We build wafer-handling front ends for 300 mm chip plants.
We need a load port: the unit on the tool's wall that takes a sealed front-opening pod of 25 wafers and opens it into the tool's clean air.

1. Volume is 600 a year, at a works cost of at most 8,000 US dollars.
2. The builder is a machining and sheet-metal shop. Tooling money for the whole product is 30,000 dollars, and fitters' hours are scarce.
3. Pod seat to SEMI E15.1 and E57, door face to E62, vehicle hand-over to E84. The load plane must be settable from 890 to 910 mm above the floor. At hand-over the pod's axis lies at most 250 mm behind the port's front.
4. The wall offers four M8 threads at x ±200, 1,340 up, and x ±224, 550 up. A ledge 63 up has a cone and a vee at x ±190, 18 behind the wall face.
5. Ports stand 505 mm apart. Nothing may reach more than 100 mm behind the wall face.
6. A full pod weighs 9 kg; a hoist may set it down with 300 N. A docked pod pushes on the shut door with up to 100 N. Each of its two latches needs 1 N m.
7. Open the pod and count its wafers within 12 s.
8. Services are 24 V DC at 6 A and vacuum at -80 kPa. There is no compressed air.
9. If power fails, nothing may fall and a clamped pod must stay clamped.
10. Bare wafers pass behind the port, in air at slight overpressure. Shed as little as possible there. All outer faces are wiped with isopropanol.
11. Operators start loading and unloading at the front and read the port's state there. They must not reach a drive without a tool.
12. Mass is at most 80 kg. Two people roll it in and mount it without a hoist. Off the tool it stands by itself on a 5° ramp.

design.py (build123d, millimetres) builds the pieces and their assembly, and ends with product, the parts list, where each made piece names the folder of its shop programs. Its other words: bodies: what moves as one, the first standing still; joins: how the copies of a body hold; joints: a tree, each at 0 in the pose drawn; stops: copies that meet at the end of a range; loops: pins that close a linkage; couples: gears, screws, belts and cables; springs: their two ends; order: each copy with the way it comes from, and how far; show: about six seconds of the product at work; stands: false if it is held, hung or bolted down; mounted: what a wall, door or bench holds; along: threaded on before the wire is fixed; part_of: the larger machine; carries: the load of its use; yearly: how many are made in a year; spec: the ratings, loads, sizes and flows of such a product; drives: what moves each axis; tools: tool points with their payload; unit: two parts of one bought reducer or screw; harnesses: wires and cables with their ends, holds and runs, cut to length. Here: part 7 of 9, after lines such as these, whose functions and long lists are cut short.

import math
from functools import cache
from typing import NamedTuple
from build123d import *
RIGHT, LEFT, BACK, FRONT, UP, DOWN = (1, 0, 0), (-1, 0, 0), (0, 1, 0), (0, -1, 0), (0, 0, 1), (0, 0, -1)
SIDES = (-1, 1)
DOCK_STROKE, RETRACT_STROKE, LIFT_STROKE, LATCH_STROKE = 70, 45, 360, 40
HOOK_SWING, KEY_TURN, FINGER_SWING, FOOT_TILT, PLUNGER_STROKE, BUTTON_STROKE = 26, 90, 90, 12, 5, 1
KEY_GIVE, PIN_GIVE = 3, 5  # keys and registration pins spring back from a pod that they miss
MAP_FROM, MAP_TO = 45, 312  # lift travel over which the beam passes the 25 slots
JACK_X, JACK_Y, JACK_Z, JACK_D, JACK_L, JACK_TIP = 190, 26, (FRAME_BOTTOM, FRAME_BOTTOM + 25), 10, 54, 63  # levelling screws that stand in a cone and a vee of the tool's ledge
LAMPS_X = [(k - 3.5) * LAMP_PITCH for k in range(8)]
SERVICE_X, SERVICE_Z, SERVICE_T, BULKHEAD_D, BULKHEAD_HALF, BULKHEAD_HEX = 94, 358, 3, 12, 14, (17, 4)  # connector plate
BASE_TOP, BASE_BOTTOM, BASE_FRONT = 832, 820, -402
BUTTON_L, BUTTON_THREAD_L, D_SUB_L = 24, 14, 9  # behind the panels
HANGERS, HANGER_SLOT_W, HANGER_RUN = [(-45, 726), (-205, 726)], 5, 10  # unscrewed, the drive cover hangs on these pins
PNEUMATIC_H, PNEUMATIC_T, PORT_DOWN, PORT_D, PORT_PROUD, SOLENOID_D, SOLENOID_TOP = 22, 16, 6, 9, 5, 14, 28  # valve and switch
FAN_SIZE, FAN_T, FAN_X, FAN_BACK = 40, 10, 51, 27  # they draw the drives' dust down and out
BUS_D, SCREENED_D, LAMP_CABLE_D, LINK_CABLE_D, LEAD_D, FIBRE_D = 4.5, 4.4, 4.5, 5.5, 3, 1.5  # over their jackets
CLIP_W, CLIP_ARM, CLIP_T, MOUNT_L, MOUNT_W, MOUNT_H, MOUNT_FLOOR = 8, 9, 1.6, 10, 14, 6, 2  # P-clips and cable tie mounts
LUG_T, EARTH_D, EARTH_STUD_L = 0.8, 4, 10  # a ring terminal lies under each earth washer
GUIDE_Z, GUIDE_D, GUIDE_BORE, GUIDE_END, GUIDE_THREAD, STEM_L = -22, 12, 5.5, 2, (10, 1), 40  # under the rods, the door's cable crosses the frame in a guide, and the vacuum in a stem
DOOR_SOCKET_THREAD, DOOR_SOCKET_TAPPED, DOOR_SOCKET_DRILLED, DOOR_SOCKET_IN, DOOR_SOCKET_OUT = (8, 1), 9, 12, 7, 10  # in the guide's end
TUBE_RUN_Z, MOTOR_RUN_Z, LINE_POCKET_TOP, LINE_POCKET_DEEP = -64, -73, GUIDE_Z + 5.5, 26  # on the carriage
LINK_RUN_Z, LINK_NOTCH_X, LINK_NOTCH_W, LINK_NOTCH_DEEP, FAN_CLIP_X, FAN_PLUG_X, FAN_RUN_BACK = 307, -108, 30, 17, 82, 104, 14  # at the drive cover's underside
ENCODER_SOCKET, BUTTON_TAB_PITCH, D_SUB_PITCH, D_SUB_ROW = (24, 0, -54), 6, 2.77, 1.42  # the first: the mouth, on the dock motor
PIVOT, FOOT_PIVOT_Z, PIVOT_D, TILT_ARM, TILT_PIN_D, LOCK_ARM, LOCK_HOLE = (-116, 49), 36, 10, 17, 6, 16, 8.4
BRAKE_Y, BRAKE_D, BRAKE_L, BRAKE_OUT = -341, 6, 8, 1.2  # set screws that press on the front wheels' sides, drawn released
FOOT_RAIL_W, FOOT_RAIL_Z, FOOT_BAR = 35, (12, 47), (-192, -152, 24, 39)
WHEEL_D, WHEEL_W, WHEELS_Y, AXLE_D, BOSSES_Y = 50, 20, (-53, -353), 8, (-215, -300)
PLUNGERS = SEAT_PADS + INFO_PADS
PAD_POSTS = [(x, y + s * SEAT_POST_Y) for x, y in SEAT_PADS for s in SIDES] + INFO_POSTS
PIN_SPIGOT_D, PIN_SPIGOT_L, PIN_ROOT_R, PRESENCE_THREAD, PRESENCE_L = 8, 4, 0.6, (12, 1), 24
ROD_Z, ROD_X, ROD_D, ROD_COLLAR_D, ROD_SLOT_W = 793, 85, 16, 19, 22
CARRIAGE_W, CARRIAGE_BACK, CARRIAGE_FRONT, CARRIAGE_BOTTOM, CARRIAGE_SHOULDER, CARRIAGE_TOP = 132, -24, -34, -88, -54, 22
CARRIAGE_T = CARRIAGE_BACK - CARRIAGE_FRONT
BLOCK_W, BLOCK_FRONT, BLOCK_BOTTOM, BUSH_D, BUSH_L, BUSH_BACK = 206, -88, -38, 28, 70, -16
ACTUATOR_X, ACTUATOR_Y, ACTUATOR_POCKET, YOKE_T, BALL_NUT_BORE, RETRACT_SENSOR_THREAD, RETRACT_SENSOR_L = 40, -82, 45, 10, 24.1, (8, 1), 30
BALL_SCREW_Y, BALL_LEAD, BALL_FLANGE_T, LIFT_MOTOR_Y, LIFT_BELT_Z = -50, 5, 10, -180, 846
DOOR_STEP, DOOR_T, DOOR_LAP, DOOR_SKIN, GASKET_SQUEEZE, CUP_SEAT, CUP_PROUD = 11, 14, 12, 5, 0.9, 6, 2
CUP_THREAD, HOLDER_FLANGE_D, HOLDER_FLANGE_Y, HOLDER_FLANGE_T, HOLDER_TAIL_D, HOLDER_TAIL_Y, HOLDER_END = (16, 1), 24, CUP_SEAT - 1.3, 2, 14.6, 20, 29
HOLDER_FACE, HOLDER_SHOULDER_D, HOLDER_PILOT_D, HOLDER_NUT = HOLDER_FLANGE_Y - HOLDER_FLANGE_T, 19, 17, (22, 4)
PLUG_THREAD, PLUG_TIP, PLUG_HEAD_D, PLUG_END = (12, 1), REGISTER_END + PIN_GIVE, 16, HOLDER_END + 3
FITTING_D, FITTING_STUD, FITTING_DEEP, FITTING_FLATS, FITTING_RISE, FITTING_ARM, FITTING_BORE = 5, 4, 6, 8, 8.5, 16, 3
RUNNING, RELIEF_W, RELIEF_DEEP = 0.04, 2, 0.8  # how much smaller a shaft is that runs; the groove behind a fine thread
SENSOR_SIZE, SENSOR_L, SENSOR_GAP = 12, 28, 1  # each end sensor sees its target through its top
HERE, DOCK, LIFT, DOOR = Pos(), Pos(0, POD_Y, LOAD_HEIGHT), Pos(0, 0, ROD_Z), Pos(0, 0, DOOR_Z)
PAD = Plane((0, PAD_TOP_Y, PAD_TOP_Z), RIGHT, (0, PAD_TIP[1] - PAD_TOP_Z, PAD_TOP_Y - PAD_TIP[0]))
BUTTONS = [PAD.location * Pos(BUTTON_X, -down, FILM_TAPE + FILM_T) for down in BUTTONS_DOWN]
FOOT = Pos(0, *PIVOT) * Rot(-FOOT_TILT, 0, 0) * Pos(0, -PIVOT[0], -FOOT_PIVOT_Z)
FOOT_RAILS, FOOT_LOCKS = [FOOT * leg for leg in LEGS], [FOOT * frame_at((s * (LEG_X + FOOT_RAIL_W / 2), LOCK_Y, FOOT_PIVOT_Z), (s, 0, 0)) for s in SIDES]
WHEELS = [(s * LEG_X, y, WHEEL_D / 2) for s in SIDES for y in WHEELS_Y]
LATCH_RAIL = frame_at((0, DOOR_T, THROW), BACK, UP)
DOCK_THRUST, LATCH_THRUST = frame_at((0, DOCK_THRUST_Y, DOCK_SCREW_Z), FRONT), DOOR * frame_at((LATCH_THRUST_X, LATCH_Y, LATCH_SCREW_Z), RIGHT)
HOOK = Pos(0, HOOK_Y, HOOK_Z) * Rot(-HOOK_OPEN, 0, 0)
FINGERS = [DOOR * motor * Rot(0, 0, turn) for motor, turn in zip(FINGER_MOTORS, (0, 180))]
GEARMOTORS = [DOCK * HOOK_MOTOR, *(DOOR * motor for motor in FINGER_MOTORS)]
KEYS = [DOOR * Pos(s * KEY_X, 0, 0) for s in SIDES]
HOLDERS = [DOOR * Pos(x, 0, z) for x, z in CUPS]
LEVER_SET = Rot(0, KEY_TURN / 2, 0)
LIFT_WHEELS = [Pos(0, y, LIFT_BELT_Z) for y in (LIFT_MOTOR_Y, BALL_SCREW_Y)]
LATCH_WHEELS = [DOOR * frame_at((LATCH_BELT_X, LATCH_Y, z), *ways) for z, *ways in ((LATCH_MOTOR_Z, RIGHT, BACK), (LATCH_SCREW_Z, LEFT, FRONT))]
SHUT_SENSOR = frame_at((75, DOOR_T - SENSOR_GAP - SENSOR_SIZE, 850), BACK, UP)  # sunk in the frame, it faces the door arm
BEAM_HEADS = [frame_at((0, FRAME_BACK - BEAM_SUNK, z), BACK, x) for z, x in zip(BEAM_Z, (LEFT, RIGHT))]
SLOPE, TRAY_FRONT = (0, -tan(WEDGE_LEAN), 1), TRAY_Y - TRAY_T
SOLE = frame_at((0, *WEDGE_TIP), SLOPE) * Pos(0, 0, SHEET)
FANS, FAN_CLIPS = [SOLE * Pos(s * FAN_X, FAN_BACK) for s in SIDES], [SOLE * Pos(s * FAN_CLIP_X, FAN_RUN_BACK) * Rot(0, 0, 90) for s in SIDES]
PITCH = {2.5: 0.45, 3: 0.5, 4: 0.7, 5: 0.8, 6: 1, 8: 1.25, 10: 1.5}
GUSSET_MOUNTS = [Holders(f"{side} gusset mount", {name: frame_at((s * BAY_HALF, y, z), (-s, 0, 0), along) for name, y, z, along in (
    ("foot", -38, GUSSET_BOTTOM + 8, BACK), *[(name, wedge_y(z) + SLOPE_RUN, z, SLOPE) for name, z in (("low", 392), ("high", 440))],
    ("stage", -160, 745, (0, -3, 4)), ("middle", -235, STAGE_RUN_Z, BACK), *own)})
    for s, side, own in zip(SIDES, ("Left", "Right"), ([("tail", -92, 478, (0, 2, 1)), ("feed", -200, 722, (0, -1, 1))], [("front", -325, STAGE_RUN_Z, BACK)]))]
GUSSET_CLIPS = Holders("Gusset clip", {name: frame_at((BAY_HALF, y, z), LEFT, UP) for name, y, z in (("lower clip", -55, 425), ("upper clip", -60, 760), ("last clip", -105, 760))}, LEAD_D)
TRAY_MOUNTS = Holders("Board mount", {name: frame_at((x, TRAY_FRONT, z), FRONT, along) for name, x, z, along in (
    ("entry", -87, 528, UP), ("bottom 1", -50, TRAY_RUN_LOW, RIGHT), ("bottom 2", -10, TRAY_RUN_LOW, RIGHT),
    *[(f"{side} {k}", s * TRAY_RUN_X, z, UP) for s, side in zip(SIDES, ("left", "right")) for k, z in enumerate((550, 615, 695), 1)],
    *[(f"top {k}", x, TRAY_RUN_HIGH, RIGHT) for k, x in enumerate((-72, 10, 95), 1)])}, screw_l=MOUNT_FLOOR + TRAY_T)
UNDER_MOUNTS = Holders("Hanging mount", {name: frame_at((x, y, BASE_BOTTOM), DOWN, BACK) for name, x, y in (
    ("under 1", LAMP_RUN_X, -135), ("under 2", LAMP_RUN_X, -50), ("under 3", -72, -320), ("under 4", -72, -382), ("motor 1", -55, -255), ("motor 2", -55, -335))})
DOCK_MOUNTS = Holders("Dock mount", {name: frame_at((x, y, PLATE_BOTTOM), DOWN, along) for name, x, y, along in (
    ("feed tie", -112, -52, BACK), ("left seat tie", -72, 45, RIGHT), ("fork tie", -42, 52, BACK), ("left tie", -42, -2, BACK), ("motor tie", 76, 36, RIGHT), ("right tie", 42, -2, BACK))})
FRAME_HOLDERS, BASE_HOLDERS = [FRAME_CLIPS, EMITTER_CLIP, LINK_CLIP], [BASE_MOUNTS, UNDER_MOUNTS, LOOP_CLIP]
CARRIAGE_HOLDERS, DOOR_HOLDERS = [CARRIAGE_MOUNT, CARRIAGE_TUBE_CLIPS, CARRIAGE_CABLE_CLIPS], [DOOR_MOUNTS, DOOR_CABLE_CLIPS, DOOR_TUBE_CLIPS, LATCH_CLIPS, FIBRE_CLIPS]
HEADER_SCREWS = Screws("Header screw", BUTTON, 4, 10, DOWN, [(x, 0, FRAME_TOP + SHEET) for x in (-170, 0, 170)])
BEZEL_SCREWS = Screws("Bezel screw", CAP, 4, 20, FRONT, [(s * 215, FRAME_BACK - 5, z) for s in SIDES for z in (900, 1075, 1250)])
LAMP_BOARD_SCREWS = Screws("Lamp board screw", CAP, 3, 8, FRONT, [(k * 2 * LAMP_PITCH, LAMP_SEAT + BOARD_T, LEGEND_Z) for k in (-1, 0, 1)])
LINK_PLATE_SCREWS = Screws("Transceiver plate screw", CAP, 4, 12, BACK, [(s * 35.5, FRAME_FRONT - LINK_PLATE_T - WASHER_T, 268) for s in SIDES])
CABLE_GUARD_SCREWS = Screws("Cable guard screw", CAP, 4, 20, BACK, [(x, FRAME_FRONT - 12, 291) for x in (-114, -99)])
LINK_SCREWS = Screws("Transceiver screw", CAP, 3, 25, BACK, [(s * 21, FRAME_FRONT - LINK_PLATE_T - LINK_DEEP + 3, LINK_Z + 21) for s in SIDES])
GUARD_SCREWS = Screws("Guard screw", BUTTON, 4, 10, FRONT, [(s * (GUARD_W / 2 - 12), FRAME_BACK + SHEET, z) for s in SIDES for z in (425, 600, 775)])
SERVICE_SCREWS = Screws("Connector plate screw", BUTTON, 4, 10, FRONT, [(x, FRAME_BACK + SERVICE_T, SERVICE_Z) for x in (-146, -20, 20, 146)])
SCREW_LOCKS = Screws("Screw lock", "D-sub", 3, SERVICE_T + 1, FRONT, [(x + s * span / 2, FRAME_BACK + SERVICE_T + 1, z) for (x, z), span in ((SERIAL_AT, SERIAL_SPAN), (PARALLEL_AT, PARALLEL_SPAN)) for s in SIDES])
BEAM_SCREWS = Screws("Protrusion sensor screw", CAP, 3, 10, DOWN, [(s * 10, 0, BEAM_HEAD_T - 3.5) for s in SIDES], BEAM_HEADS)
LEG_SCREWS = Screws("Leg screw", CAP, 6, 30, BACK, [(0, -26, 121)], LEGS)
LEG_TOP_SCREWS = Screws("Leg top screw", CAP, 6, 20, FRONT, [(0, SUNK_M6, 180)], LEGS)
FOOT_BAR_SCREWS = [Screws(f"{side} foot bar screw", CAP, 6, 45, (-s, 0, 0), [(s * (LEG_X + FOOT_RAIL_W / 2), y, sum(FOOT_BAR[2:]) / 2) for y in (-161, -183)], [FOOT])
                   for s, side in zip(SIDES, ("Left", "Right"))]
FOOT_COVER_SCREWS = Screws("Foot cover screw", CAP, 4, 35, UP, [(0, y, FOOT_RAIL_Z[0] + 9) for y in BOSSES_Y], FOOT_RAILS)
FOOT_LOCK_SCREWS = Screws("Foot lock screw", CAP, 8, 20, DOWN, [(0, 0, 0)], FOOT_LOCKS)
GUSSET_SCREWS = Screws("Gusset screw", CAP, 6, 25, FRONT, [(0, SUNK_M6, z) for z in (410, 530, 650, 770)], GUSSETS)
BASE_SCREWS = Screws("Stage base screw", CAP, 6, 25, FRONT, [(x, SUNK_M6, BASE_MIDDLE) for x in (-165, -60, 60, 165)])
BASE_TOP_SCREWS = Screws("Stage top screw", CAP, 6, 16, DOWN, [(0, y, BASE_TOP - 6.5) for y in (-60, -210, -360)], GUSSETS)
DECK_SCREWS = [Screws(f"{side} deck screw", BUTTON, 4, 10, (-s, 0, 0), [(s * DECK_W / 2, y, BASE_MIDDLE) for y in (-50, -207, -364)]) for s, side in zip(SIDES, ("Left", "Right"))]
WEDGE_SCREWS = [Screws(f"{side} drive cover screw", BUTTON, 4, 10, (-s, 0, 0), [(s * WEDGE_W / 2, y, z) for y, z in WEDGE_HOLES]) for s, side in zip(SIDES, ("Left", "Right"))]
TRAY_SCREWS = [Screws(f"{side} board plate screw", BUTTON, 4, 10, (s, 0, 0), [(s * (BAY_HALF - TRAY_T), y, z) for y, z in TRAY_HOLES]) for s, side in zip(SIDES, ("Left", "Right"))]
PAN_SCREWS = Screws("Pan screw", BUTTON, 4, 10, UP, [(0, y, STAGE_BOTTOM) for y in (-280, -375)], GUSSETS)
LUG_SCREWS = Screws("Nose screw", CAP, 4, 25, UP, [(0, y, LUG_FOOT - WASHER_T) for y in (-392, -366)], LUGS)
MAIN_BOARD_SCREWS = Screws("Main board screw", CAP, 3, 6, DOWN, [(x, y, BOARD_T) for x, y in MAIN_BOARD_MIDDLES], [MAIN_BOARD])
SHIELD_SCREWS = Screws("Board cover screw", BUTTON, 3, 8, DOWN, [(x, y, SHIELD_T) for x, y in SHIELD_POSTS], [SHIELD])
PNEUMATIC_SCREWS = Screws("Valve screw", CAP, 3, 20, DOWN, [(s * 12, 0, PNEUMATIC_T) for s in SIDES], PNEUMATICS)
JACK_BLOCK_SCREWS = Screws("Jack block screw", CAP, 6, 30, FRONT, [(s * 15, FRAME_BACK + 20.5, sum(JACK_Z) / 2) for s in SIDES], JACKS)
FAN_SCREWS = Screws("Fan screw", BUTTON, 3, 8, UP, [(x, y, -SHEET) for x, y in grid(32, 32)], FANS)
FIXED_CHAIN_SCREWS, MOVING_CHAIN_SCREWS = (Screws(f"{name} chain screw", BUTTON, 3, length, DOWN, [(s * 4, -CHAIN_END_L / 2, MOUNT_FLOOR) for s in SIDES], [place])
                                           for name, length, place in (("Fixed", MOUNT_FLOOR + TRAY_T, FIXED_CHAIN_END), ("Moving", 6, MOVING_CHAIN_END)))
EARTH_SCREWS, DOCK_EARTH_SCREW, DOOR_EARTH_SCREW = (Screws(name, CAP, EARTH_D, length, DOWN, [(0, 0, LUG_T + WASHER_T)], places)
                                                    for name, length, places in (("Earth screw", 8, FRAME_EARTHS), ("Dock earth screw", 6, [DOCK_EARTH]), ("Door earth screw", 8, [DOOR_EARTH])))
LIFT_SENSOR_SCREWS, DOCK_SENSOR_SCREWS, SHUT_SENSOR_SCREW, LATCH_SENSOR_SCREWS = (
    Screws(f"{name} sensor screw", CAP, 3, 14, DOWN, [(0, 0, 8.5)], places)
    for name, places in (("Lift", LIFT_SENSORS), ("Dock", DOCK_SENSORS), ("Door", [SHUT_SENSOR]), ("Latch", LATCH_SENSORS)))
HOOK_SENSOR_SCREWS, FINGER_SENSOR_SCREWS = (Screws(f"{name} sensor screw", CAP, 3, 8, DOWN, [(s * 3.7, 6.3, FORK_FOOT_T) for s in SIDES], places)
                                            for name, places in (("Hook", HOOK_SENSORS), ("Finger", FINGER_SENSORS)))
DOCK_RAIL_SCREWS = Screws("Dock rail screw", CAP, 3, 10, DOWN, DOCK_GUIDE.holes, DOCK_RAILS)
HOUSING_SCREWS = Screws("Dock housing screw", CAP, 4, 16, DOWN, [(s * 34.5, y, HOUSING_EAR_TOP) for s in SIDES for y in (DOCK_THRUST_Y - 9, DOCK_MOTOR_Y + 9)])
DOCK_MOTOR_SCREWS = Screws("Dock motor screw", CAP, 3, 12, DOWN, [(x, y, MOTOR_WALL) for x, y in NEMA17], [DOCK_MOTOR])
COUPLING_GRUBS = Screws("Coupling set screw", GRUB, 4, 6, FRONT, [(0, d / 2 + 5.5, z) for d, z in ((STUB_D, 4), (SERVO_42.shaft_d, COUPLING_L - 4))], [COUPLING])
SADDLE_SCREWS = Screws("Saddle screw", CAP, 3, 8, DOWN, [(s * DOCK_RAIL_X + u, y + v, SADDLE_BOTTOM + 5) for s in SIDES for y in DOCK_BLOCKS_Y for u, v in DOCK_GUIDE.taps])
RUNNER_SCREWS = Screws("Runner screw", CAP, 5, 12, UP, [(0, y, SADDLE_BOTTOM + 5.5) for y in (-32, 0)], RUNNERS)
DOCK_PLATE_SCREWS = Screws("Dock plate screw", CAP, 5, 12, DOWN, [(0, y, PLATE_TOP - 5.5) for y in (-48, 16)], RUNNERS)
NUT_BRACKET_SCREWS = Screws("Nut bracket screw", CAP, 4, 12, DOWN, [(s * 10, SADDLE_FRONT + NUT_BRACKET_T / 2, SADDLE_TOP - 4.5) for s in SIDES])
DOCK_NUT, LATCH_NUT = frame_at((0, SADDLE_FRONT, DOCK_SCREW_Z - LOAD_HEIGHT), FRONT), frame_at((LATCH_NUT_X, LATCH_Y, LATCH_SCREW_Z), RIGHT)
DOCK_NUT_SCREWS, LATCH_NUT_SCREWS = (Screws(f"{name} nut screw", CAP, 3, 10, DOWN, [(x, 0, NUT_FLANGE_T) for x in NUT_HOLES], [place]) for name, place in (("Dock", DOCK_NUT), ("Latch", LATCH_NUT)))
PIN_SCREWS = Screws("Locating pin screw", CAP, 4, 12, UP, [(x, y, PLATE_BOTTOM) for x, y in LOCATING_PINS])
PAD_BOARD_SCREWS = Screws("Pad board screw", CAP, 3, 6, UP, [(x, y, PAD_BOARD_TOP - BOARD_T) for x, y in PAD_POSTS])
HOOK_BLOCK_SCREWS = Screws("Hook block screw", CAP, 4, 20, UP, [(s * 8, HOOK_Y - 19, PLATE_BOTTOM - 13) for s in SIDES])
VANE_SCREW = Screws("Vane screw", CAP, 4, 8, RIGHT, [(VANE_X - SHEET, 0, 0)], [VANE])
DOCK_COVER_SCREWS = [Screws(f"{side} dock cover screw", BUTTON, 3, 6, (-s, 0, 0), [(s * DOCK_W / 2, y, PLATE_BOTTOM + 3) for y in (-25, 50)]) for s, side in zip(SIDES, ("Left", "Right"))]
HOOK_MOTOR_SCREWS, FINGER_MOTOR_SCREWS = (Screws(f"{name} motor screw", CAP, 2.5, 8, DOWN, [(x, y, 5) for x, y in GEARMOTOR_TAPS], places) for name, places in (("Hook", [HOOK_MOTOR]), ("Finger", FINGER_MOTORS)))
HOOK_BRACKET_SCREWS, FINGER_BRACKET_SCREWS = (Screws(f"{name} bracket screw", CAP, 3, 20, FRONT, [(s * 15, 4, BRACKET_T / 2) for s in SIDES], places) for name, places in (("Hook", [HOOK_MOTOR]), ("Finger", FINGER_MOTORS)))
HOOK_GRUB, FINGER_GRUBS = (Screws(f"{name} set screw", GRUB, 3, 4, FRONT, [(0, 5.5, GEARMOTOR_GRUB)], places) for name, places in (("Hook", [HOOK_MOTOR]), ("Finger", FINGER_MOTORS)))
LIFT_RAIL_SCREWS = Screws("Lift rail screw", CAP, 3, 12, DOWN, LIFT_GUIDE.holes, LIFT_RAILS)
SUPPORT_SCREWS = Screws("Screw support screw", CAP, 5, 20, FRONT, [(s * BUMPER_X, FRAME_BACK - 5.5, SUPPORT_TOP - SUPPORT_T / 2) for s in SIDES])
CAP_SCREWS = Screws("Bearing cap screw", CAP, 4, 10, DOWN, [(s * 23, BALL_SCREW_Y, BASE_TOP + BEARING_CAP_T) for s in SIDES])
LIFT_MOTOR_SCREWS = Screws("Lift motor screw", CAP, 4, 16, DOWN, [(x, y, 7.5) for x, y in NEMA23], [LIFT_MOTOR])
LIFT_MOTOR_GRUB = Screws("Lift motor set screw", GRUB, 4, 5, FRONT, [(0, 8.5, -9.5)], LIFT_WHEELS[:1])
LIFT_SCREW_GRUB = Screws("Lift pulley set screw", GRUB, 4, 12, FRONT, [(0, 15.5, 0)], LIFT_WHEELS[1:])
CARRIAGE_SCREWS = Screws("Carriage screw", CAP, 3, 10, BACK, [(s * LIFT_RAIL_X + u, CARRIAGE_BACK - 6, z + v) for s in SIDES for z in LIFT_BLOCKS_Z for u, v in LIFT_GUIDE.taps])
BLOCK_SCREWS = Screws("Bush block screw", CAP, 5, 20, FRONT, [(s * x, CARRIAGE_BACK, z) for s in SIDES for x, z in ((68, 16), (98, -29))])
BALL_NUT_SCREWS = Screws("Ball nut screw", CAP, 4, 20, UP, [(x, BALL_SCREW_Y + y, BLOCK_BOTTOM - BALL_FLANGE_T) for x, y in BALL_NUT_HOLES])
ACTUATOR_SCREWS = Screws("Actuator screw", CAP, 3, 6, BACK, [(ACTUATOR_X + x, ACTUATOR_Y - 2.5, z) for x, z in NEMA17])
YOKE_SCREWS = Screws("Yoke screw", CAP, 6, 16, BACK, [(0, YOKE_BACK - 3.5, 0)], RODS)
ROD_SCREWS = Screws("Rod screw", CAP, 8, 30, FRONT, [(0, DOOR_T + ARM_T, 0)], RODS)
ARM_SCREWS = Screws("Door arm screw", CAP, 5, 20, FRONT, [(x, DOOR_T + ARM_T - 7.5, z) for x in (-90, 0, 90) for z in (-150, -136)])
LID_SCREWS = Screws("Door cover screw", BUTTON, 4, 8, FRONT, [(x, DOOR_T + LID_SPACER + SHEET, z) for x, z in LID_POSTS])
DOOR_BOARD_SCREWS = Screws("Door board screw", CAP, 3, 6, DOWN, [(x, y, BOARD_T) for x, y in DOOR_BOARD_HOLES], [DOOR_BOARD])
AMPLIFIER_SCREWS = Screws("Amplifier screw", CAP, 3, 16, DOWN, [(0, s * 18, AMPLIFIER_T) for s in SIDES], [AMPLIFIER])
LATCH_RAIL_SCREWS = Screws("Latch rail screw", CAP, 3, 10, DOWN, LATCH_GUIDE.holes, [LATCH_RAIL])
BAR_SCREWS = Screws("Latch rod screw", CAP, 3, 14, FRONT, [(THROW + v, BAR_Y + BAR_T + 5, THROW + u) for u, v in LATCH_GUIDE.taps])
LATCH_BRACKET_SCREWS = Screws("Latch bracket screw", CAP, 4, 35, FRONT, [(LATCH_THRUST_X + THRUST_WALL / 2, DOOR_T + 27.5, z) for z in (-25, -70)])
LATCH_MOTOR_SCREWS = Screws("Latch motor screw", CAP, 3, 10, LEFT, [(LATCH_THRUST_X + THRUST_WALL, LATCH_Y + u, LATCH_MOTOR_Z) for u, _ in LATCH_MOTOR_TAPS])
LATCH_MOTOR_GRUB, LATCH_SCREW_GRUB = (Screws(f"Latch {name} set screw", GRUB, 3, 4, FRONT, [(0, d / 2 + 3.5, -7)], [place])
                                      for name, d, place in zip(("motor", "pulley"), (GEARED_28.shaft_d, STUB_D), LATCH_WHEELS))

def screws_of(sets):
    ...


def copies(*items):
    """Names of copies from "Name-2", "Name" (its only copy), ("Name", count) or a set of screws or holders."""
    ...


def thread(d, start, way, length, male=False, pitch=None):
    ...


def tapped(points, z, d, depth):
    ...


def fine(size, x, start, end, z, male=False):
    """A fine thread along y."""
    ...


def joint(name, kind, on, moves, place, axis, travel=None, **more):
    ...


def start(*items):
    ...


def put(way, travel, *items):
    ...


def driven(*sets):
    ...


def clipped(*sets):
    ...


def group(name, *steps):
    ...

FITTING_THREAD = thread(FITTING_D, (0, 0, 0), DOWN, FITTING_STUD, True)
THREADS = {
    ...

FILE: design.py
    **{name: [thread(BULKHEAD_D, (0, 0, 0), DOWN, BULKHEAD_HALF, True, 1)] for name in ("Power socket", "Vacuum bulkhead")},
    "Presence sensor": [thread(PRESENCE_THREAD[0], (0, 0, 0), DOWN, PRESENCE_L, True, PRESENCE_THREAD[1])],
    "Retract sensor": [thread(RETRACT_SENSOR_THREAD[0], (0, 0, 0), UP, RETRACT_SENSOR_L, True, RETRACT_SENSOR_THREAD[1])],
    "Bush block": [fine(RETRACT_SENSOR_THREAD, -ACTUATOR_X, BLOCK_FRONT, ACTUATOR_Y, 0)],
    **{name: [FITTING_THREAD] for name in ("Elbow", "Tee")}, "Air stem": [FITTING_THREAD, thread(FITTING_D, (0, 0, STEM_L), DOWN, FITTING_DEEP)],
    "Fan": tapped([seat[:2] for seat in FAN_SCREWS.seats], FAN_T, FAN_SCREWS.d, FAN_T),
    "Wheel brake": [thread(BRAKE_D, (0, 0, 0), DOWN, BRAKE_L, True)],
    "Foot rail": [thread(BRAKE_D, (s * FOOT_RAIL_W / 2, BRAKE_Y, FOOT_PIVOT_Z), (-s, 0, 0), (FOOT_RAIL_W - WHEEL_W - 1) / 2) for s in SIDES],
    "Coupling": [thread(4, seat, FRONT, 5.5) for seat in COUPLING_GRUBS.seats],
    "Carriage": [fine(GUIDE_THREAD, -ROD_X, CARRIAGE_FRONT, CARRIAGE_BACK, GUIDE_Z), thread(FITTING_D, (ROD_X, CARRIAGE_FRONT, GUIDE_Z), BACK, CARRIAGE_T)],
    "Line guide": [fine(GUIDE_THREAD, 0, CARRIAGE_FRONT, CARRIAGE_BACK - RELIEF_W, 0, True), fine(DOOR_SOCKET_THREAD, 0, GUIDE_END - DOOR_SOCKET_TAPPED, GUIDE_END, 0)],
    "Door socket": [thread(DOOR_SOCKET_THREAD[0], (0, 0, 0), DOWN, DOOR_SOCKET_IN, True, DOOR_SOCKET_THREAD[1])],
    "Holder nut": [thread(CUP_THREAD[0], (0, 0, 0), UP, HOLDER_NUT[1], False, CUP_THREAD[1])],
    "Cup holder": [fine(CUP_THREAD, 0, DOOR_T, HOLDER_TAIL_Y, 0, True), fine(PLUG_THREAD, 0, PLUG_TIP - 2 * PLUG_THREAD[1], HOLDER_END - RELIEF_W, 0)],
    "Holder plug": [fine(PLUG_THREAD, 0, PLUG_TIP, HOLDER_END - RELIEF_W, 0, True), thread(FITTING_D, (0, PLUG_END, 0), FRONT, FITTING_DEEP)],
}

HANDS, FOUR, SIX = ((1, "left"), (2, "right")), range(1, 5), range(1, len(PLUNGERS) + 1)
LOCK_TURN = 360 * FOOT_LOCK_SCREWS.length / PITCH[FOOT_LOCK_SCREWS.d]
BUTTON_NAMES = ((1, "load button"), (2, "unload button"))
PAD_SPACERS, DOOR_BOARD_SPACERS = ("Board spacer", len(PAD_POSTS)), [f"Board spacer-{len(PAD_POSTS) + k}" for k in FOUR]

BODIES = {
    "frame": copies("Frame plate"),
    "foot": copies(("Foot rail", 2), "Foot bar", *FOOT_BAR_SCREWS, ("Pivot pin", 2), ("Tilt pin", 2), ("Axle", 4), ("Wheel brake", 2), "Foot cover", ("Foot boss", 4), FOOT_COVER_SCREWS),
    **{f"{hand} foot lock": [f"Foot lock screw-{k}"] for k, hand in HANDS},
    **{f"wheel {k}": [f"Wheel-{k}"] for k in FOUR},
    **{name: [f"Button cap-{k}"] for k, name in BUTTON_NAMES},
    "dock": copies("Dock plate", ("Dock block", 4), "Saddle", SADDLE_SCREWS, "Nut bracket", NUT_BRACKET_SCREWS, "Lead nut-1", DOCK_NUT_SCREWS, ("Runner", 2), RUNNER_SCREWS, DOCK_PLATE_SCREWS,
                   ("Dock block pin", 2), ("Runner dowel", 2), "Dock cover", ("Cover stud", 2), *DOCK_COVER_SCREWS, ("Locating pin", 3), PIN_SCREWS, ("Plunger spring", 6), PAD_SPACERS, ("Seat board", 2), "Info board",
                   PAD_BOARD_SCREWS, "Presence sensor", "Hook block", HOOK_BLOCK_SCREWS, "Motor bracket-1", "Gearmotor-1", HOOK_MOTOR_SCREWS, HOOK_BRACKET_SCREWS,
                   DOCK_MOUNTS, DOCK_MOUNTS.screws, ("Hook sensor", 2), HOOK_SENSOR_SCREWS, "Earth washer-3", DOCK_EARTH_SCREW),
    "dock screw": copies("Lead screw-1", ("Thrust bearing inner", 2), "Bearing spacer-1", "Bearing nut-1", "Coupling", COUPLING_GRUBS, "Dock motor shaft"),
    "hook": copies("Hook", "Hook shaft", "Hook pin", "Gearmotor shaft-1", HOOK_GRUB, "Hook vane", VANE_SCREW),
    **{f"plunger {k}": [f"Plunger-{k}"] for k in SIX},
    "carriage": copies("Carriage", ("Lift block", 4), CARRIAGE_SCREWS, "Bush block", BLOCK_SCREWS, ("Ball bush", 2), "Ball nut", BALL_NUT_SCREWS, "Retract actuator", ACTUATOR_SCREWS,
                       ("Lift block pin", 2), ("Stop cap", 2), "Retract sensor", "Sensor nut", "Chain end-2", MOVING_CHAIN_SCREWS,
                       "Line guide", "Elbow-2", "Air stem", "Elbow-3", "Door socket", *CARRIAGE_HOLDERS, *screws_of(CARRIAGE_HOLDERS)),
    "lift screw": copies("Ball screw", "Top bearing inner", "Bottom bearing inner", "Lift pulley", LIFT_SCREW_GRUB, "Lock nut"),
    "lift rotor": copies("Lift motor shaft", "Lift motor pulley", LIFT_MOTOR_GRUB),
    "door": copies("Door plate", "Door arm", ARM_SCREWS, ("Guide rod", 2), ROD_SCREWS, "Yoke", YOKE_SCREWS, "Retract spindle", "Spindle nut", "Door gasket", "Door cover", ("Door spacer", 4), LID_SCREWS,
                   ("Suction cup", 2), ("Cup holder", 2), "Door spring-3", "Door spring-4", ("Holder plug", 2), ("Holder seal", 2), "Elbow-1", "Tee", *DOOR_BOARD_SPACERS, "Door board", DOOR_BOARD_SCREWS,
                   ("Door dowel", 2), ("Holder nut", 2), "Fibre amplifier", AMPLIFIER_SCREWS, ("Key bush", 2), "Latch rail", LATCH_RAIL_SCREWS, ("Latch stop", 2), "Latch bracket", LATCH_BRACKET_SCREWS,
                   "Thrust bearing outer-3", "Thrust bearing outer-4", "Latch motor", LATCH_MOTOR_SCREWS, "Latch belt", ("Latch sensor", 2), LATCH_SENSOR_SCREWS,
                   "Motor bracket-2", "Motor bracket-3", "Gearmotor-2", "Gearmotor-3", FINGER_MOTOR_SCREWS, FINGER_BRACKET_SCREWS,
                   ("Finger sensor", 2), FINGER_SENSOR_SCREWS, *DOOR_HOLDERS, *screws_of(DOOR_HOLDERS), "Earth washer-4", DOOR_EARTH_SCREW),
    "latch rod": copies("Latch rod", "Latch block", ("Drive pin", 2), "Latch nut block", BAR_SCREWS, "Lead nut-2", LATCH_NUT_SCREWS),
    "latch screw": copies("Lead screw-2", "Thrust bearing inner-3", "Thrust bearing inner-4", "Bearing spacer-2", "Bearing nut-2", "Latch pulley", LATCH_SCREW_GRUB),
    "latch rotor": copies("Latch motor shaft", "Latch motor pulley", LATCH_MOTOR_GRUB),
    **{f"{hand} lever": [f"Key sleeve-{k}", f"Key lever-{k}", f"Key pin-{k}", f"Door spring-{k}"] for k, hand in HANDS},
    **{f"{hand} key": [f"Latch key-{k}"] for k, hand in HANDS},
    **{f"{hand} pin": [f"Registration pin-{k}"] for k, hand in HANDS},
    **{f"{hand} finger": [f"Finger-{k}", f"Finger shaft-{k}", f"Finger pin-{k}", f"Finger flag-{k}", f"Mapping head-{k}", f"Finger set screw-{k}", f"Gearmotor shaft-{k + 1}"] for k, hand in HANDS},
}

JOINTS = [
    joint("dock", "slide", "frame", "dock", DOCK * DOCK_NUT, BACK, DOCK_STROKE),
    joint("dock screw", "hinge", "frame", "dock screw", DOCK_THRUST, FRONT),
    joint("hook", "hinge", "dock", "hook", DOCK * HOOK, RIGHT, HOOK_SWING),
    joint("lift", "slide", "frame", "carriage", LIFT * Pos(0, BALL_SCREW_Y), DOWN, LIFT_STROKE, after={"retract": RETRACT_STROKE}),
    joint("lift screw", "hinge", "frame", "lift screw", LIFT_WHEELS[1], UP),
    joint("lift rotor", "hinge", "frame", "lift rotor", LIFT_WHEELS[0], UP),
    joint("retract", "slide", "carriage", "door", LIFT, BACK, RETRACT_STROKE),
    joint("latch", "slide", "door", "latch rod", DOOR * LATCH_RAIL, LEFT, LATCH_STROKE),
    joint("latch screw", "hinge", "door", "latch screw", LATCH_WHEELS[1], RIGHT),
    joint("latch rotor", "hinge", "door", "latch rotor", LATCH_WHEELS[0], RIGHT),
    *[joint(f"{hand} key", "hinge", "door", f"{hand} lever", KEYS[k - 1], FRONT, KEY_TURN) for k, hand in HANDS],
    *[joint(f"{hand} key give", "slide", f"{hand} lever", f"{hand} key", KEYS[k - 1], BACK, KEY_GIVE) for k, hand in HANDS],
    *[joint(f"{hand} pin give", "slide", "door", f"{hand} pin", HOLDERS[k - 1], BACK, PIN_GIVE) for k, hand in HANDS],
    *[joint(f"{hand} finger", "hinge", "door", f"{hand} finger", FINGERS[k - 1], (DOWN, UP)[k - 1], FINGER_SWING, after={"retract": RETRACT_STROKE, "lift": MAP_FROM}) for k, hand in HANDS],
    *[joint(f"plunger {k}", "slide", "dock", f"plunger {k}", DOCK * Pos(*PLUNGERS[k - 1]), DOWN, PLUNGER_STROKE) for k in SIX],
    *[joint(name, "slide", "frame", name, BUTTONS[k - 1], -PAD.z_dir, BUTTON_STROKE) for k, name in BUTTON_NAMES],
    *[joint(f"{hand} foot lock", "screw", "frame", f"{hand} foot lock", FOOT_LOCKS[k - 1], (LEFT, RIGHT)[k - 1], LOCK_TURN, pitch=PITCH[FOOT_LOCK_SCREWS.d], comes_out=True) for k, hand in HANDS],
    joint("foot", "hinge", "frame", "foot", Pos(0, *PIVOT), RIGHT, FOOT_TILT, after={f"{hand} foot lock": LOCK_TURN for _, hand in HANDS}, holds_by=["Foot lock screw-1", "Foot rail-1"]),
    *[joint(f"wheel {k}", "hinge", "foot", f"wheel {k}", FOOT * Pos(WHEELS[k - 1]), RIGHT) for k in FOUR],
]


def bearing(name, k=1):
    return f"{name} bearing outer-{k}", f"{name} bearing inner-{k}"


def gearmotor_group(k, screws):
    axis = Plane(GEARMOTORS[k - 1]).z_dir
    return group(f"gearmotor {k}", start(f"Motor bracket-{k}"), put(-axis, 25, f"Gearmotor-{k}", f"Gearmotor shaft-{k}"), put(axis, 20, *screws))


def finger_group(k, way):
    """way: where the parked finger points."""
    return group(f"finger {k}", start(f"Finger shaft-{k}"), put(-Vector(way), 20, f"Finger flag-{k}"), put(UP, 15, f"Finger-{k}"), put(BACK, 20, f"Finger pin-{k}"), put(UP, 10, f"Mapping head-{k}"))


def plug_group(k):
    return group(f"plug {k}", start(f"Holder plug-{k}"), put(FRONT, 15, f"Holder seal-{k}"))


def earthed(k, screw):
    way = Plane(screw.places[0]).z_dir
    return [put(way, 10, f"Earth washer-{k}"), *driven(screw)]


# The two belts are endless: each is laid over its pulleys with the motor slid in, and then tensioned
ORDER = [
    # Lift
    start("Frame plate"),
    put(FRONT, 15, ("Lift rail pin", 3)), put(FRONT, 30, ("Lift rail", 2)), *driven(LIFT_RAIL_SCREWS),
    put(FRONT, 30, "Screw support"), *driven(SUPPORT_SCREWS), put(UP, 20, *bearing("Bottom")), put(UP, 20, ("Bumper", 2)),
    put(FRONT, 30, ("Gusset", 2)), *driven(GUSSET_SCREWS), put(LEFT, 15, ("Hanger pin", 2)), put(RIGHT, 15, "Hanger pin-3", "Hanger pin-4"),
    put(LEFT, 20, ("Lift sensor", 2)), *driven(LIFT_SENSOR_SCREWS),
    group("carriage", start("Carriage"), put(BACK, 15, ("Lift block pin", 2)), put(BACK, 20, ("Lift block", 4)), *driven(CARRIAGE_SCREWS), *clipped(*CARRIAGE_HOLDERS), put(FRONT, 15, "Elbow-2"),
          group("bush block", start("Bush block"), put(BACK, 80, ("Ball bush", 2)), put(BACK, 130, "Retract actuator", "Retract spindle"), *driven(ACTUATOR_SCREWS),
                put(BACK, 60, "Retract sensor"), put(BACK, 60, "Sensor nut"), put(DOWN, 130, "Ball screw", "Ball nut"), *driven(BALL_NUT_SCREWS)),
          put(FRONT, 40, "@bush block"), *driven(BLOCK_SCREWS), put(BACK, 20, ("Stop cap", 2)), put(FRONT, 70, "Chain end-2"), *driven(MOVING_CHAIN_SCREWS)),
    put(UP, 150, "@carriage"), put(BACK, 50, "Line guide", "Air stem"), put(BACK, 30, "Door socket", "Elbow-3"),
    put(BACK, 170, ("Guide rod", 2)), put(FRONT, 25, "Yoke"), *driven(YOKE_SCREWS), put(FRONT, 15, "Spindle nut"),
    group("stage base", start("Stage base"), put(DOWN, 20, "Bumper-3", "Bumper-4"), put(UP, 30, ("Dock stop", 2)), put(DOWN, 45, "Lift motor", "Lift motor shaft"), *driven(LIFT_MOTOR_SCREWS)),
    put(UP, 150, "@stage base"), put(BACK, 35, ("Stage dowel", 2)), *driven(BASE_SCREWS, BASE_TOP_SCREWS),
    put(UP, 45, *bearing("Top")), put(UP, 40, "Bearing cap"), *driven(CAP_SCREWS),
    put(UP, 40, "Lift pulley"), put(UP, 20, "Lock nut"), put(UP, 40, "Lift motor pulley"), *driven(LIFT_SCREW_GRUB, LIFT_MOTOR_GRUB), {**start("Lift belt"), "in_place": "wound"},
    # Dock drive
    put(UP, 15, ("Dock rail pin", 2)), put(UP, 30, ("Dock rail", 2)), *driven(DOCK_RAIL_SCREWS), put(FRONT, 200, ("Dock block", 4)), put(UP, 30, ("Dock sensor", 2)), *driven(DOCK_SENSOR_SCREWS),
    group("dock drive", start("Dock drive housing"), put(BACK, 15, *bearing("Thrust", 1)), put(FRONT, 60, *bearing("Thrust", 2)),
          put(FRONT, 50, "Bearing spacer-1"), put(FRONT, 50, "Bearing nut-1"), put(FRONT, 50, "Coupling"), put(FRONT, 35, "Dock motor", "Dock motor shaft"), put(BACK, 70, DOCK_MOTOR_SCREWS),
          group("dock screw", start("Nut bracket"), put(FRONT, 100, "Lead screw-1", "Lead nut-1"), *driven(DOCK_NUT_SCREWS)), put(BACK, 40, "@dock screw"), *driven(COUPLING_GRUBS)),
    put(UP, 60, "@dock drive"), *driven(HOUSING_SCREWS),
    group("saddle", start("Saddle"), put(DOWN, 15, ("Dock block pin", 2)), put(UP, 20, ("Runner", 2)), put(UP, 50, ("Runner dowel", 2)), *driven(RUNNER_SCREWS)),
    put(UP, 30, "@saddle"), put(UP, 50, SADDLE_SCREWS), *driven(NUT_BRACKET_SCREWS),
    # Electrics and vacuum: bushes and holders, the units with their leads, the chain, and last the board, whose cover goes on over its plugs
    put(BACK, 25, ("Wire bush", 2), "Emitter bush"), put(FRONT, 15, "Sensor bush"), put(RIGHT, 20, "Stage bush-1"), put(UP, 20, "Stage bush-2", "Stage bush-3"),
    *clipped(*FRAME_HOLDERS, GUSSET_CLIPS, *BASE_HOLDERS),
    group("connectors", start("Connector plate"), put(BACK, 30, "Power socket", "Vacuum bulkhead", "Serial socket", "Interlock socket"), put(FRONT, 20, ("Panel nut", 2)), *driven(SCREW_LOCKS)),
    put(BACK, 30, "@connectors"), *driven(SERVICE_SCREWS),
    put(BACK, 60, ("Protrusion sensor", 2), "Door sensor"), *driven(BEAM_SCREWS, SHUT_SENSOR_SCREW),
    put(FRONT, 20, "Transceiver plate"), put(FRONT, 20, ("Transceiver washer", 2)), *driven(LINK_PLATE_SCREWS),
    group("transceiver", start("Transceiver"), put(RIGHT, 10, "Transceiver plug")), put(FRONT, 30, "@transceiver"), *driven(LINK_SCREWS),
    put(FRONT, 100, "Energy chain"), *clipped(*GUSSET_MOUNTS),
    group("control", start("Board plate"), put(BACK, 15, ("Standoff", 6), ("Earth stud", 4)), put(FRONT, 30, "Vacuum valve", "Vacuum switch"), *driven(PNEUMATIC_SCREWS),
          *clipped(TRAY_MOUNTS), put(BACK, 15, "Chain end-1"), *driven(FIXED_CHAIN_SCREWS)),
    {**start("@control"), "path": [(0, -20, 0), (0, 0, -20), (0, -140, 0)]}, *driven(*TRAY_SCREWS),
    put(FRONT, 130, "Main board"), *driven(MAIN_BOARD_SCREWS), put(FRONT, 20, ("Cover spacer", 4)),
    put(FRONT, 10, ("Earth washer", 2)), *driven(EARTH_SCREWS), put(FRONT, 15, ("Stud washer", 4)), put(FRONT, 15, ("Earth nut", 4)), put(FRONT, 100, "Board cover"), *driven(SHIELD_SCREWS),
    # Stage covers and dock plate
    group("nose", start("Nose"), put(PAD.z_dir, 10, "Pad film", "Button film"), *[put(PAD.z_dir, 35, f"Button body-{k}", f"Button cap-{k}") for k, _ in BUTTON_NAMES],
          put(-PAD.z_dir, 30, ("Button nut", 2)), put(BACK, 80, ("Nose lug", 4))),
    put(UP, 20, ("Deck post", 4)), put(UP, 140, "Deck"), *driven(*DECK_SCREWS), put(FRONT, 60, "@nose"), put(DOWN, 20, ("Nose washer", 8)), *driven(LUG_SCREWS),
    group("dock plate", start("Dock plate"), put(UP, 20, ("Locating pin", 3)), *driven(PIN_SCREWS), put(UP, 35, "Presence sensor"),
          put(DOWN, 30, ("Plunger", 6)), put(DOWN, 20, ("Plunger spring", 6)), put(DOWN, 20, PAD_SPACERS), put(DOWN, 20, ("Seat board", 2), "Info board"), *driven(PAD_BOARD_SCREWS),
          group("hook", start("Hook block"), put(BACK, 30, "Hook"), put(RIGHT, 40, "Hook shaft"), put(Plane(HOOK).y_dir, 25, "Hook pin"), put(LEFT, 10, "Hook vane"), *driven(VANE_SCREW)),
          put(DOWN, 20, ("Hook sensor", 2)), *driven(HOOK_SENSOR_SCREWS), put(DOWN, 40, "@hook"), *driven(HOOK_BLOCK_SCREWS),
          gearmotor_group(1, HOOK_MOTOR_SCREWS.copies), {**start("@gearmotor 1"), "path": [(12, 0, 0), (0, 0, -30)]}, *driven(HOOK_BRACKET_SCREWS, HOOK_GRUB), *clipped(DOCK_MOUNTS), *earthed(3, DOCK_EARTH_SCREW)),
    put(UP, 40, "@dock plate"), *driven(DOCK_PLATE_SCREWS),
    group("dock cover", start("Dock cover"), put(UP, 15, ("Cover stud", 2))), put(UP, 60, "@dock cover"), *driven(*DOCK_COVER_SCREWS),
    put(DOWN, 40, "Pan"), *driven(PAN_SCREWS),

    group("drive cover", start("Drive cover"), put(Plane(FANS[0]).z_dir, 30, ("Fan", 2)), *driven(FAN_SCREWS), put(Plane(FAN_CLIPS[0]).z_dir, 15, ("Fan clip", 2)), put(Plane(SOLE).y_dir, 25, "Cover grommet")),
    {**start("@drive cover"), "path": [(0, -HANGER_RUN, 0), (0, 0, -14), (0, -300, 0)]}, *driven(*WEDGE_SCREWS),
    put(DOWN, 40, "Cable guard"), *driven(CABLE_GUARD_SCREWS),
    # Door
    group("door", start("Door plate"), put(FRONT, 20, "Door gasket"), put(FRONT, 20, ("Suction cup", 2)), put(FRONT, 35, ("Cup holder", 2)), put(BACK, 25, ("Holder nut", 2)), put(BACK, 45, ("Registration pin", 2)),
          put(BACK, 25, "Door spring-3", "Door spring-4"), plug_group(1), put(BACK, 15, "@plug 1"), plug_group(2), put(BACK, 15, "@plug 2"), put(BACK, 15, "Elbow-1", "Tee"),
          put(BACK, 20, ("Key bush", 2)), put(FRONT, 45, ("Key sleeve", 2)), put(FRONT, 40, ("Door spring", 2)), put(FRONT, 30, ("Latch key", 2)), put(BACK, 30, ("Key lever", 2)),
          put(Plane(LEVER_SET).x_dir, 25, ("Key pin", 2)), put(BACK, 20, ("Latch stop", 2)), *clipped(*DOOR_HOLDERS),
          put(BACK, 20, "Latch rail"), *driven(LATCH_RAIL_SCREWS), {**start("Latch block"), "path": [(52, 0, 0), (0, 30, 0)]},
          put(BACK, 20, ("Latch sensor", 2)), *driven(LATCH_SENSOR_SCREWS), group("latch rod", start("Latch rod"), put(FRONT, 20, ("Drive pin", 2))), put(BACK, 30, "@latch rod"),
          group("latch drive", start("Latch bracket"), put(LEFT, 15, *bearing("Thrust", 3)), put(RIGHT, 15, *bearing("Thrust", 4)),
                group("latch screw", start("Latch nut block"), put(RIGHT, 90, "Lead screw-2", "Lead nut-2"), *driven(LATCH_NUT_SCREWS)), put(LEFT, 40, "@latch screw"),
                put(LEFT, 35, "Latch motor", "Latch motor shaft"), *driven(LATCH_MOTOR_SCREWS), put(RIGHT, 25, "Bearing spacer-2"), put(RIGHT, 25, "Bearing nut-2"),
                put(RIGHT, 25, "Latch pulley"), put(RIGHT, 25, "Latch motor pulley"), *driven(LATCH_SCREW_GRUB, LATCH_MOTOR_GRUB), {**start("Latch belt"), "in_place": "wound"}),
          put(BACK, 45, "@latch drive"), *driven(LATCH_BRACKET_SCREWS, BAR_SCREWS),
          gearmotor_group(2, FINGER_MOTOR_SCREWS.copies[:2]), put(BACK, 30, "@gearmotor 2"), gearmotor_group(3, FINGER_MOTOR_SCREWS.copies[2:]), put(BACK, 30, "@gearmotor 3"), *driven(FINGER_BRACKET_SCREWS),
          finger_group(1, RIGHT), put(UP, 40, "@finger 1"), finger_group(2, LEFT), put(UP, 40, "@finger 2"), *driven(FINGER_GRUBS),
          *[{**start(f"Finger sensor-{k}"), "path": [(s * 10, 0, 0), (0, 30, 0)]} for k, s in enumerate(SIDES, 1)], *driven(FINGER_SENSOR_SCREWS),
          put(BACK, 20, "Fibre amplifier"), *driven(AMPLIFIER_SCREWS), put(BACK, 20, *DOOR_BOARD_SPACERS), put(BACK, 20, "Door board"), *driven(DOOR_BOARD_SCREWS),
          *earthed(4, DOOR_EARTH_SCREW), put(BACK, 20, ("Door spacer", 4)), put(BACK, 50, "Door cover"), *driven(LID_SCREWS),
          put(BACK, 20, ("Door dowel", 2)), put(BACK, 50, "Door arm"), *driven(ARM_SCREWS)),
    put(BACK, 60, "@door"), *driven(ROD_SCREWS),
    # Trim, guard and foot
    group("bezel", start("Bezel"), put(FRONT, 20, "Lamp strip"),
          group("lamps", start("Lamp board"), put(FRONT, 10, ("Yellow lamp", 2), ("Green lamp", 3), "Orange lamp", ("White lamp", 2))), put(BACK, 35, "@lamps"), *driven(LAMP_BOARD_SCREWS)),
    put(FRONT, 40, "@bezel"), *driven(BEZEL_SCREWS), put(FRONT, 40, "Header"), *driven(HEADER_SCREWS), put(BACK, 100, "Rear guard"), put(BACK, 110, GUARD_SCREWS),
    *[step for k in (1, 2) for step in (group(f"jack {k}", start(f"Jack screw-{k}"), put(UP, JACK_L, f"Jack nut-{k}"), put(UP, JACK_L, f"Jack block-{k}")), put(BACK, 30, f"@jack {k}"))],
    *driven(JACK_BLOCK_SCREWS),
    put(FRONT, 30, ("Leg", 2)), *driven(LEG_SCREWS, LEG_TOP_SCREWS),
    group("foot", start("Foot bar"), put(LEFT, 20, "Foot rail-1"), put(RIGHT, 20, "Foot rail-2"), *driven(*FOOT_BAR_SCREWS), put(-Plane(FOOT).z_dir, 50, ("Wheel", 4)),
          put(LEFT, 45, "Axle-1", "Axle-2"), put(RIGHT, 45, "Axle-3", "Axle-4"),
          put(LEFT, 20, "Wheel brake-1"), put(RIGHT, 20, "Wheel brake-2"),
          group("foot cover", start("Foot cover"), put(-Plane(FOOT).z_dir, 50, ("Foot boss", 4))), put(Plane(FOOT).z_dir, 50, "@foot cover"), *driven(FOOT_COVER_SCREWS)),
    put(DOWN, 60, "@foot"), put(LEFT, 60, "Pivot pin-1", "Tilt pin-1"), put(RIGHT, 60, "Pivot pin-2", "Tilt pin-2"), put(LEFT, 50, "Foot lock screw-1"), put(RIGHT, 50, "Foot lock screw-2"),
]


# The harnesses

def spot(place, *point):
    return [round(value, 2) for value in (place * Pos(*point)).position]


def aim(place, way):
    return [round(value, 3) for value in ((place * Pos(*way)).position - place.position).normalized()]


def plug(board, ref, **more):
    return {"board": copies(board)[0], "ref": ref, "keyed": f"marker sleeve {ref}, and a branch cut to its socket", **more}


def end(by, copy, place, point, out, row=None, **more):
    return {"on": copies(copy)[0], "by": by, "at": spot(place, *point), "out": aim(place, out), **({"row": aim(place, row)} if row else {}), **more}


def lug(copy, place, **more):
    return end(f"ring M{EARTH_D}", copy, place, (0, 0, 0), RIGHT, UP, **more)


def push_in(copy, place, s=1):
    return end("fitting", copy, place, (s * FITTING_ARM, 0, FITTING_RISE), (s, 0, 0))


def port(copy, place, width, s, **more):
    return end("fitting", copy, place, (s * (width / 2 + PORT_PROUD), -PORT_DOWN, PNEUMATIC_T / 2), (s, 0, 0), **more)


def sensor_lead(copy, place, s):
    return end("lead", copy, place, (0, s * SENSOR_L / 2, 4), (0, s, 0))


def solder_cups(copy, place, poles, used):
    """The back of a D-sub socket, numbered as IEC 60807-3 has it."""
    rows = [((count - 1) / 2 - k, s) for s, count in ((1, (poles + 1) // 2), (-1, poles // 2)) for k in range(count)]
    return end("solder", copy, place, (0, 0, -D_SUB_L), DOWN, pins={str(pin): spot(place, rows[pin - 1][0] * D_SUB_PITCH, rows[pin - 1][1] * D_SUB_ROW, -D_SUB_L) for pin in used})


def ringed(place, radius, z, pins):
    return {pin: spot(place * Rot(0, 0, 360 * k / len(pins)), radius, 0, z) for k, pin in enumerate(pins)}


def inline(by, copy, place, point, out, row, feed, load, **more):
    """The two halves of a plug pair, for the ends named feed and load. The feed's wires leave along out."""
    return [end(by, copy, place, point, way, row, mates=other, **more) for way, other in ((out, load), (-Vector(out), feed))]


def strip(point, along, datum=HERE, **more):
    return {"by": "strip", "at": spot(datum, *point), "along": along, **more}


def held(holders, *names, across=0, aside=0, datum=HERE, **more):
    """Holds at the named holders. On a tie mount lies a bundle this much across, this far aside."""
    holds = {}
    for name in names:
        copy, place = holders.copies[list(holders.places).index(name)], datum * holders.places[name]
        holds[name] = ({"by": copy, "at": spot(place, 0, 0, (holders.d + CLIP_T) / 2), "along": aim(place, BACK), **more} if holders.d else
                       {"tie": copy, "at": spot(place, 0, aside, MOUNT_H + across / 2), "along": aim(place, RIGHT), **more})
    return holds


def covered(cover, *via):
    return {"via": list(via), "cover": cover}


def cores(nets, colours, amps, pins=None):
    """Net, pin, pin, colour and current of each core. They take the first end's pins in turn, and the same at the second unless pins are given."""
    nets, amps = nets.split(), amps if isinstance(amps, tuple) else (amps,)
    return [[net, str(k + 1), str(pins[k] if pins else k + 1), colour, amps[min(k, len(amps) - 1)]] for k, (net, colour) in enumerate(zip(nets, colours.split()))]


def wires(first, second, size, listed):
    return [[net, f"{first}.{a}", f"{second}.{b}", f"{size} {colour}", amps] for net, a, b, colour, amps in listed]


def cable(kind, d, first, second, listed=None):
    return {"kind": kind, "d": d, "from": first, "to": second, **({"cores": listed} if listed else {})}


def pnp(name, supply="+24V", amps=0.015):
    return cores(f"{supply} {name.upper().replace(' ', '_')}_LINE GND", "brown black blue", amps)


def sensor_cable(name, kind="3x0.08 cable"):
    return cable(kind, LEAD_D, name, f"{name} sensor", pnp(name, "+24V_FIELD"))


def geared(name):
    return cores(f"{name}_A {name}_B GND +3V3 {name}_COUNT_A {name}_COUNT_B", "red white black blue green yellow", (0.15, 0.15, 0.01))


def encoder(name):
    return cores(f"+5V {name}_COUNT_A {name}_COUNT_B GND", "brown green yellow white", 0.04)


def bus(feed, nodes="+24V_NODES"):
    """Three twisted pairs: RS-485, the motors' supply with ground, and the node's supply with earth."""
    return cores(f"{nodes} GND BUS_A BUS_B {feed} PE", "brown blue white grey red green-yellow", (0.2, 0.9, 0.03, 0.03, 0.7, 0) if "DOOR" in feed else (0.15, 0.3, 0.03, 0.03, 0.15, 0))


def lines(names):
    return " ".join(f"{name}_LINE" for name in names.split())


MAIN, WIRED, DOOR_WIRED, DOCK_WIRED = "Main board", "Cover spacer-4", DOOR_BOARD_SCREWS.copies[-1], DOCK_MOUNTS.screws.copies[-1]  # the steps after which they are laid
STRIP_Y = TRAY_FRONT - 7.5  # round the main board, each jacket ends just past its last tie
BUS_CABLE, HOSE = "6x0.14 twisted-pair robot cable", "PU hose 4x2.5"
COLOURS = "white brown green yellow grey pink blue red black violet grey-pink red-blue white-green brown-green white-yellow yellow-brown white-grey grey-brown"  # DIN 47100
SERIAL_PINS, HOST_PINS = (2, 3, 5), (*range(1, 7), *range(14, 20))  # the serial socket is a DCE's (TIA-574)
HOST = cores(f"+24V_FIELD INTERLOCK {lines('POD_SEATED DOOR_OPEN PORT_BUSY ALARM')} TOOL_RETURN TOOL_COMMON {lines('ROBOT_CLEAR START_LOAD START_UNLOAD CLEAR_ALARM')}", COLOURS, (0.3, 0.3, 0.02), HOST_PINS)
HAND_OVER = cores(f"+24V_FIELD GND {lines('L_REQ U_REQ VA READY VS_0 VS_1 HO_AVBL ES VALID CS_0 CS_1 AM_AVBL TR_REQ BUSY COMPT CONT')}", COLOURS, (0.08, 0.08, 0.01))
LAMP_CORES = cores(f"+24V_FIELD {' '.join(f'LAMP_{k + 1}_LINE' for k in range(len(LAMPS_X)))} GND", COLOURS, (0.1, 0.015))
STEPPER_CORES = cores("RETRACT_FIRST_B RETRACT_FIRST_A RETRACT_SECOND_B RETRACT_SECOND_A", "green black blue red", 1)
FAN_CORES, DOCK_MOTOR_CORES = cores("+24V_FIELD FANS_SINK", "red black", 0.05), cores("DOCK_B DOCK_A", "black red", 1.7)
FAN_PAIRS = [inline("JST SM 2", "Drive cover", SOLE, (s * FAN_PLUG_X, FAN_RUN_BACK, 4.5), (s, 0, 0), BACK, f"{loom} loom.fan", f"{hand.title()} fan.plug")
             for s, (_, hand), loom in zip(SIDES, HANDS, ("Supply", "Interlock"))]
DOCK_MOTOR_PAIR = inline("Micro-Fit 2x1", "Stage base", UNDER_MOUNTS.places["motor 2"], (-28, 0, MOUNT_H), RIGHT, BACK, "Dock motor feed.plug", "Dock motor.plug")
BUTTON_PAIR = inline("JST SM 4", "Gusset-2", GUSSET_MOUNTS[1].places["front"], (-32, 0, 10), RIGHT, BACK, "Sensor loom.buttons", "Buttons.plug", after=LUG_SCREWS.copies[-1])
FRAME_SENSORS = {"protrusion": end("lead", "Protrusion sensor-1", BEAM_HEADS[0], (-15, 0, 5.3), LEFT), "door shut": sensor_lead("Door sensor", SHUT_SENSOR, -1)}
SENSOR_PAIRS = {name: inline("Micro-Fit 3x1", "Stage base", HERE, (76, y, BASE_TOP + 4), RIGHT, BACK, f"Sensor loom.{name} sensor", f"{name.capitalize()} sensor.plug", keyed="marker sleeves")
                for name, y in zip(FRAME_SENSORS, (-40, -26))}
STEPPER_PAIR = inline("Micro-Fit 2x2", "Carriage", LIFT, (52, CARRIAGE_FRONT - 4.5, MOTOR_RUN_Z), LEFT, UP, "Lift chain.stepper", "Retract actuator.plug")
DOCK_PAIR = inline("Micro-Fit 2x3", "Dock plate", DOCK * DOCK_MOUNTS.places["feed tie"], (26, 0, 4.5), RIGHT, BACK, "Stage loom.dock plug", "Dock feed.plug")
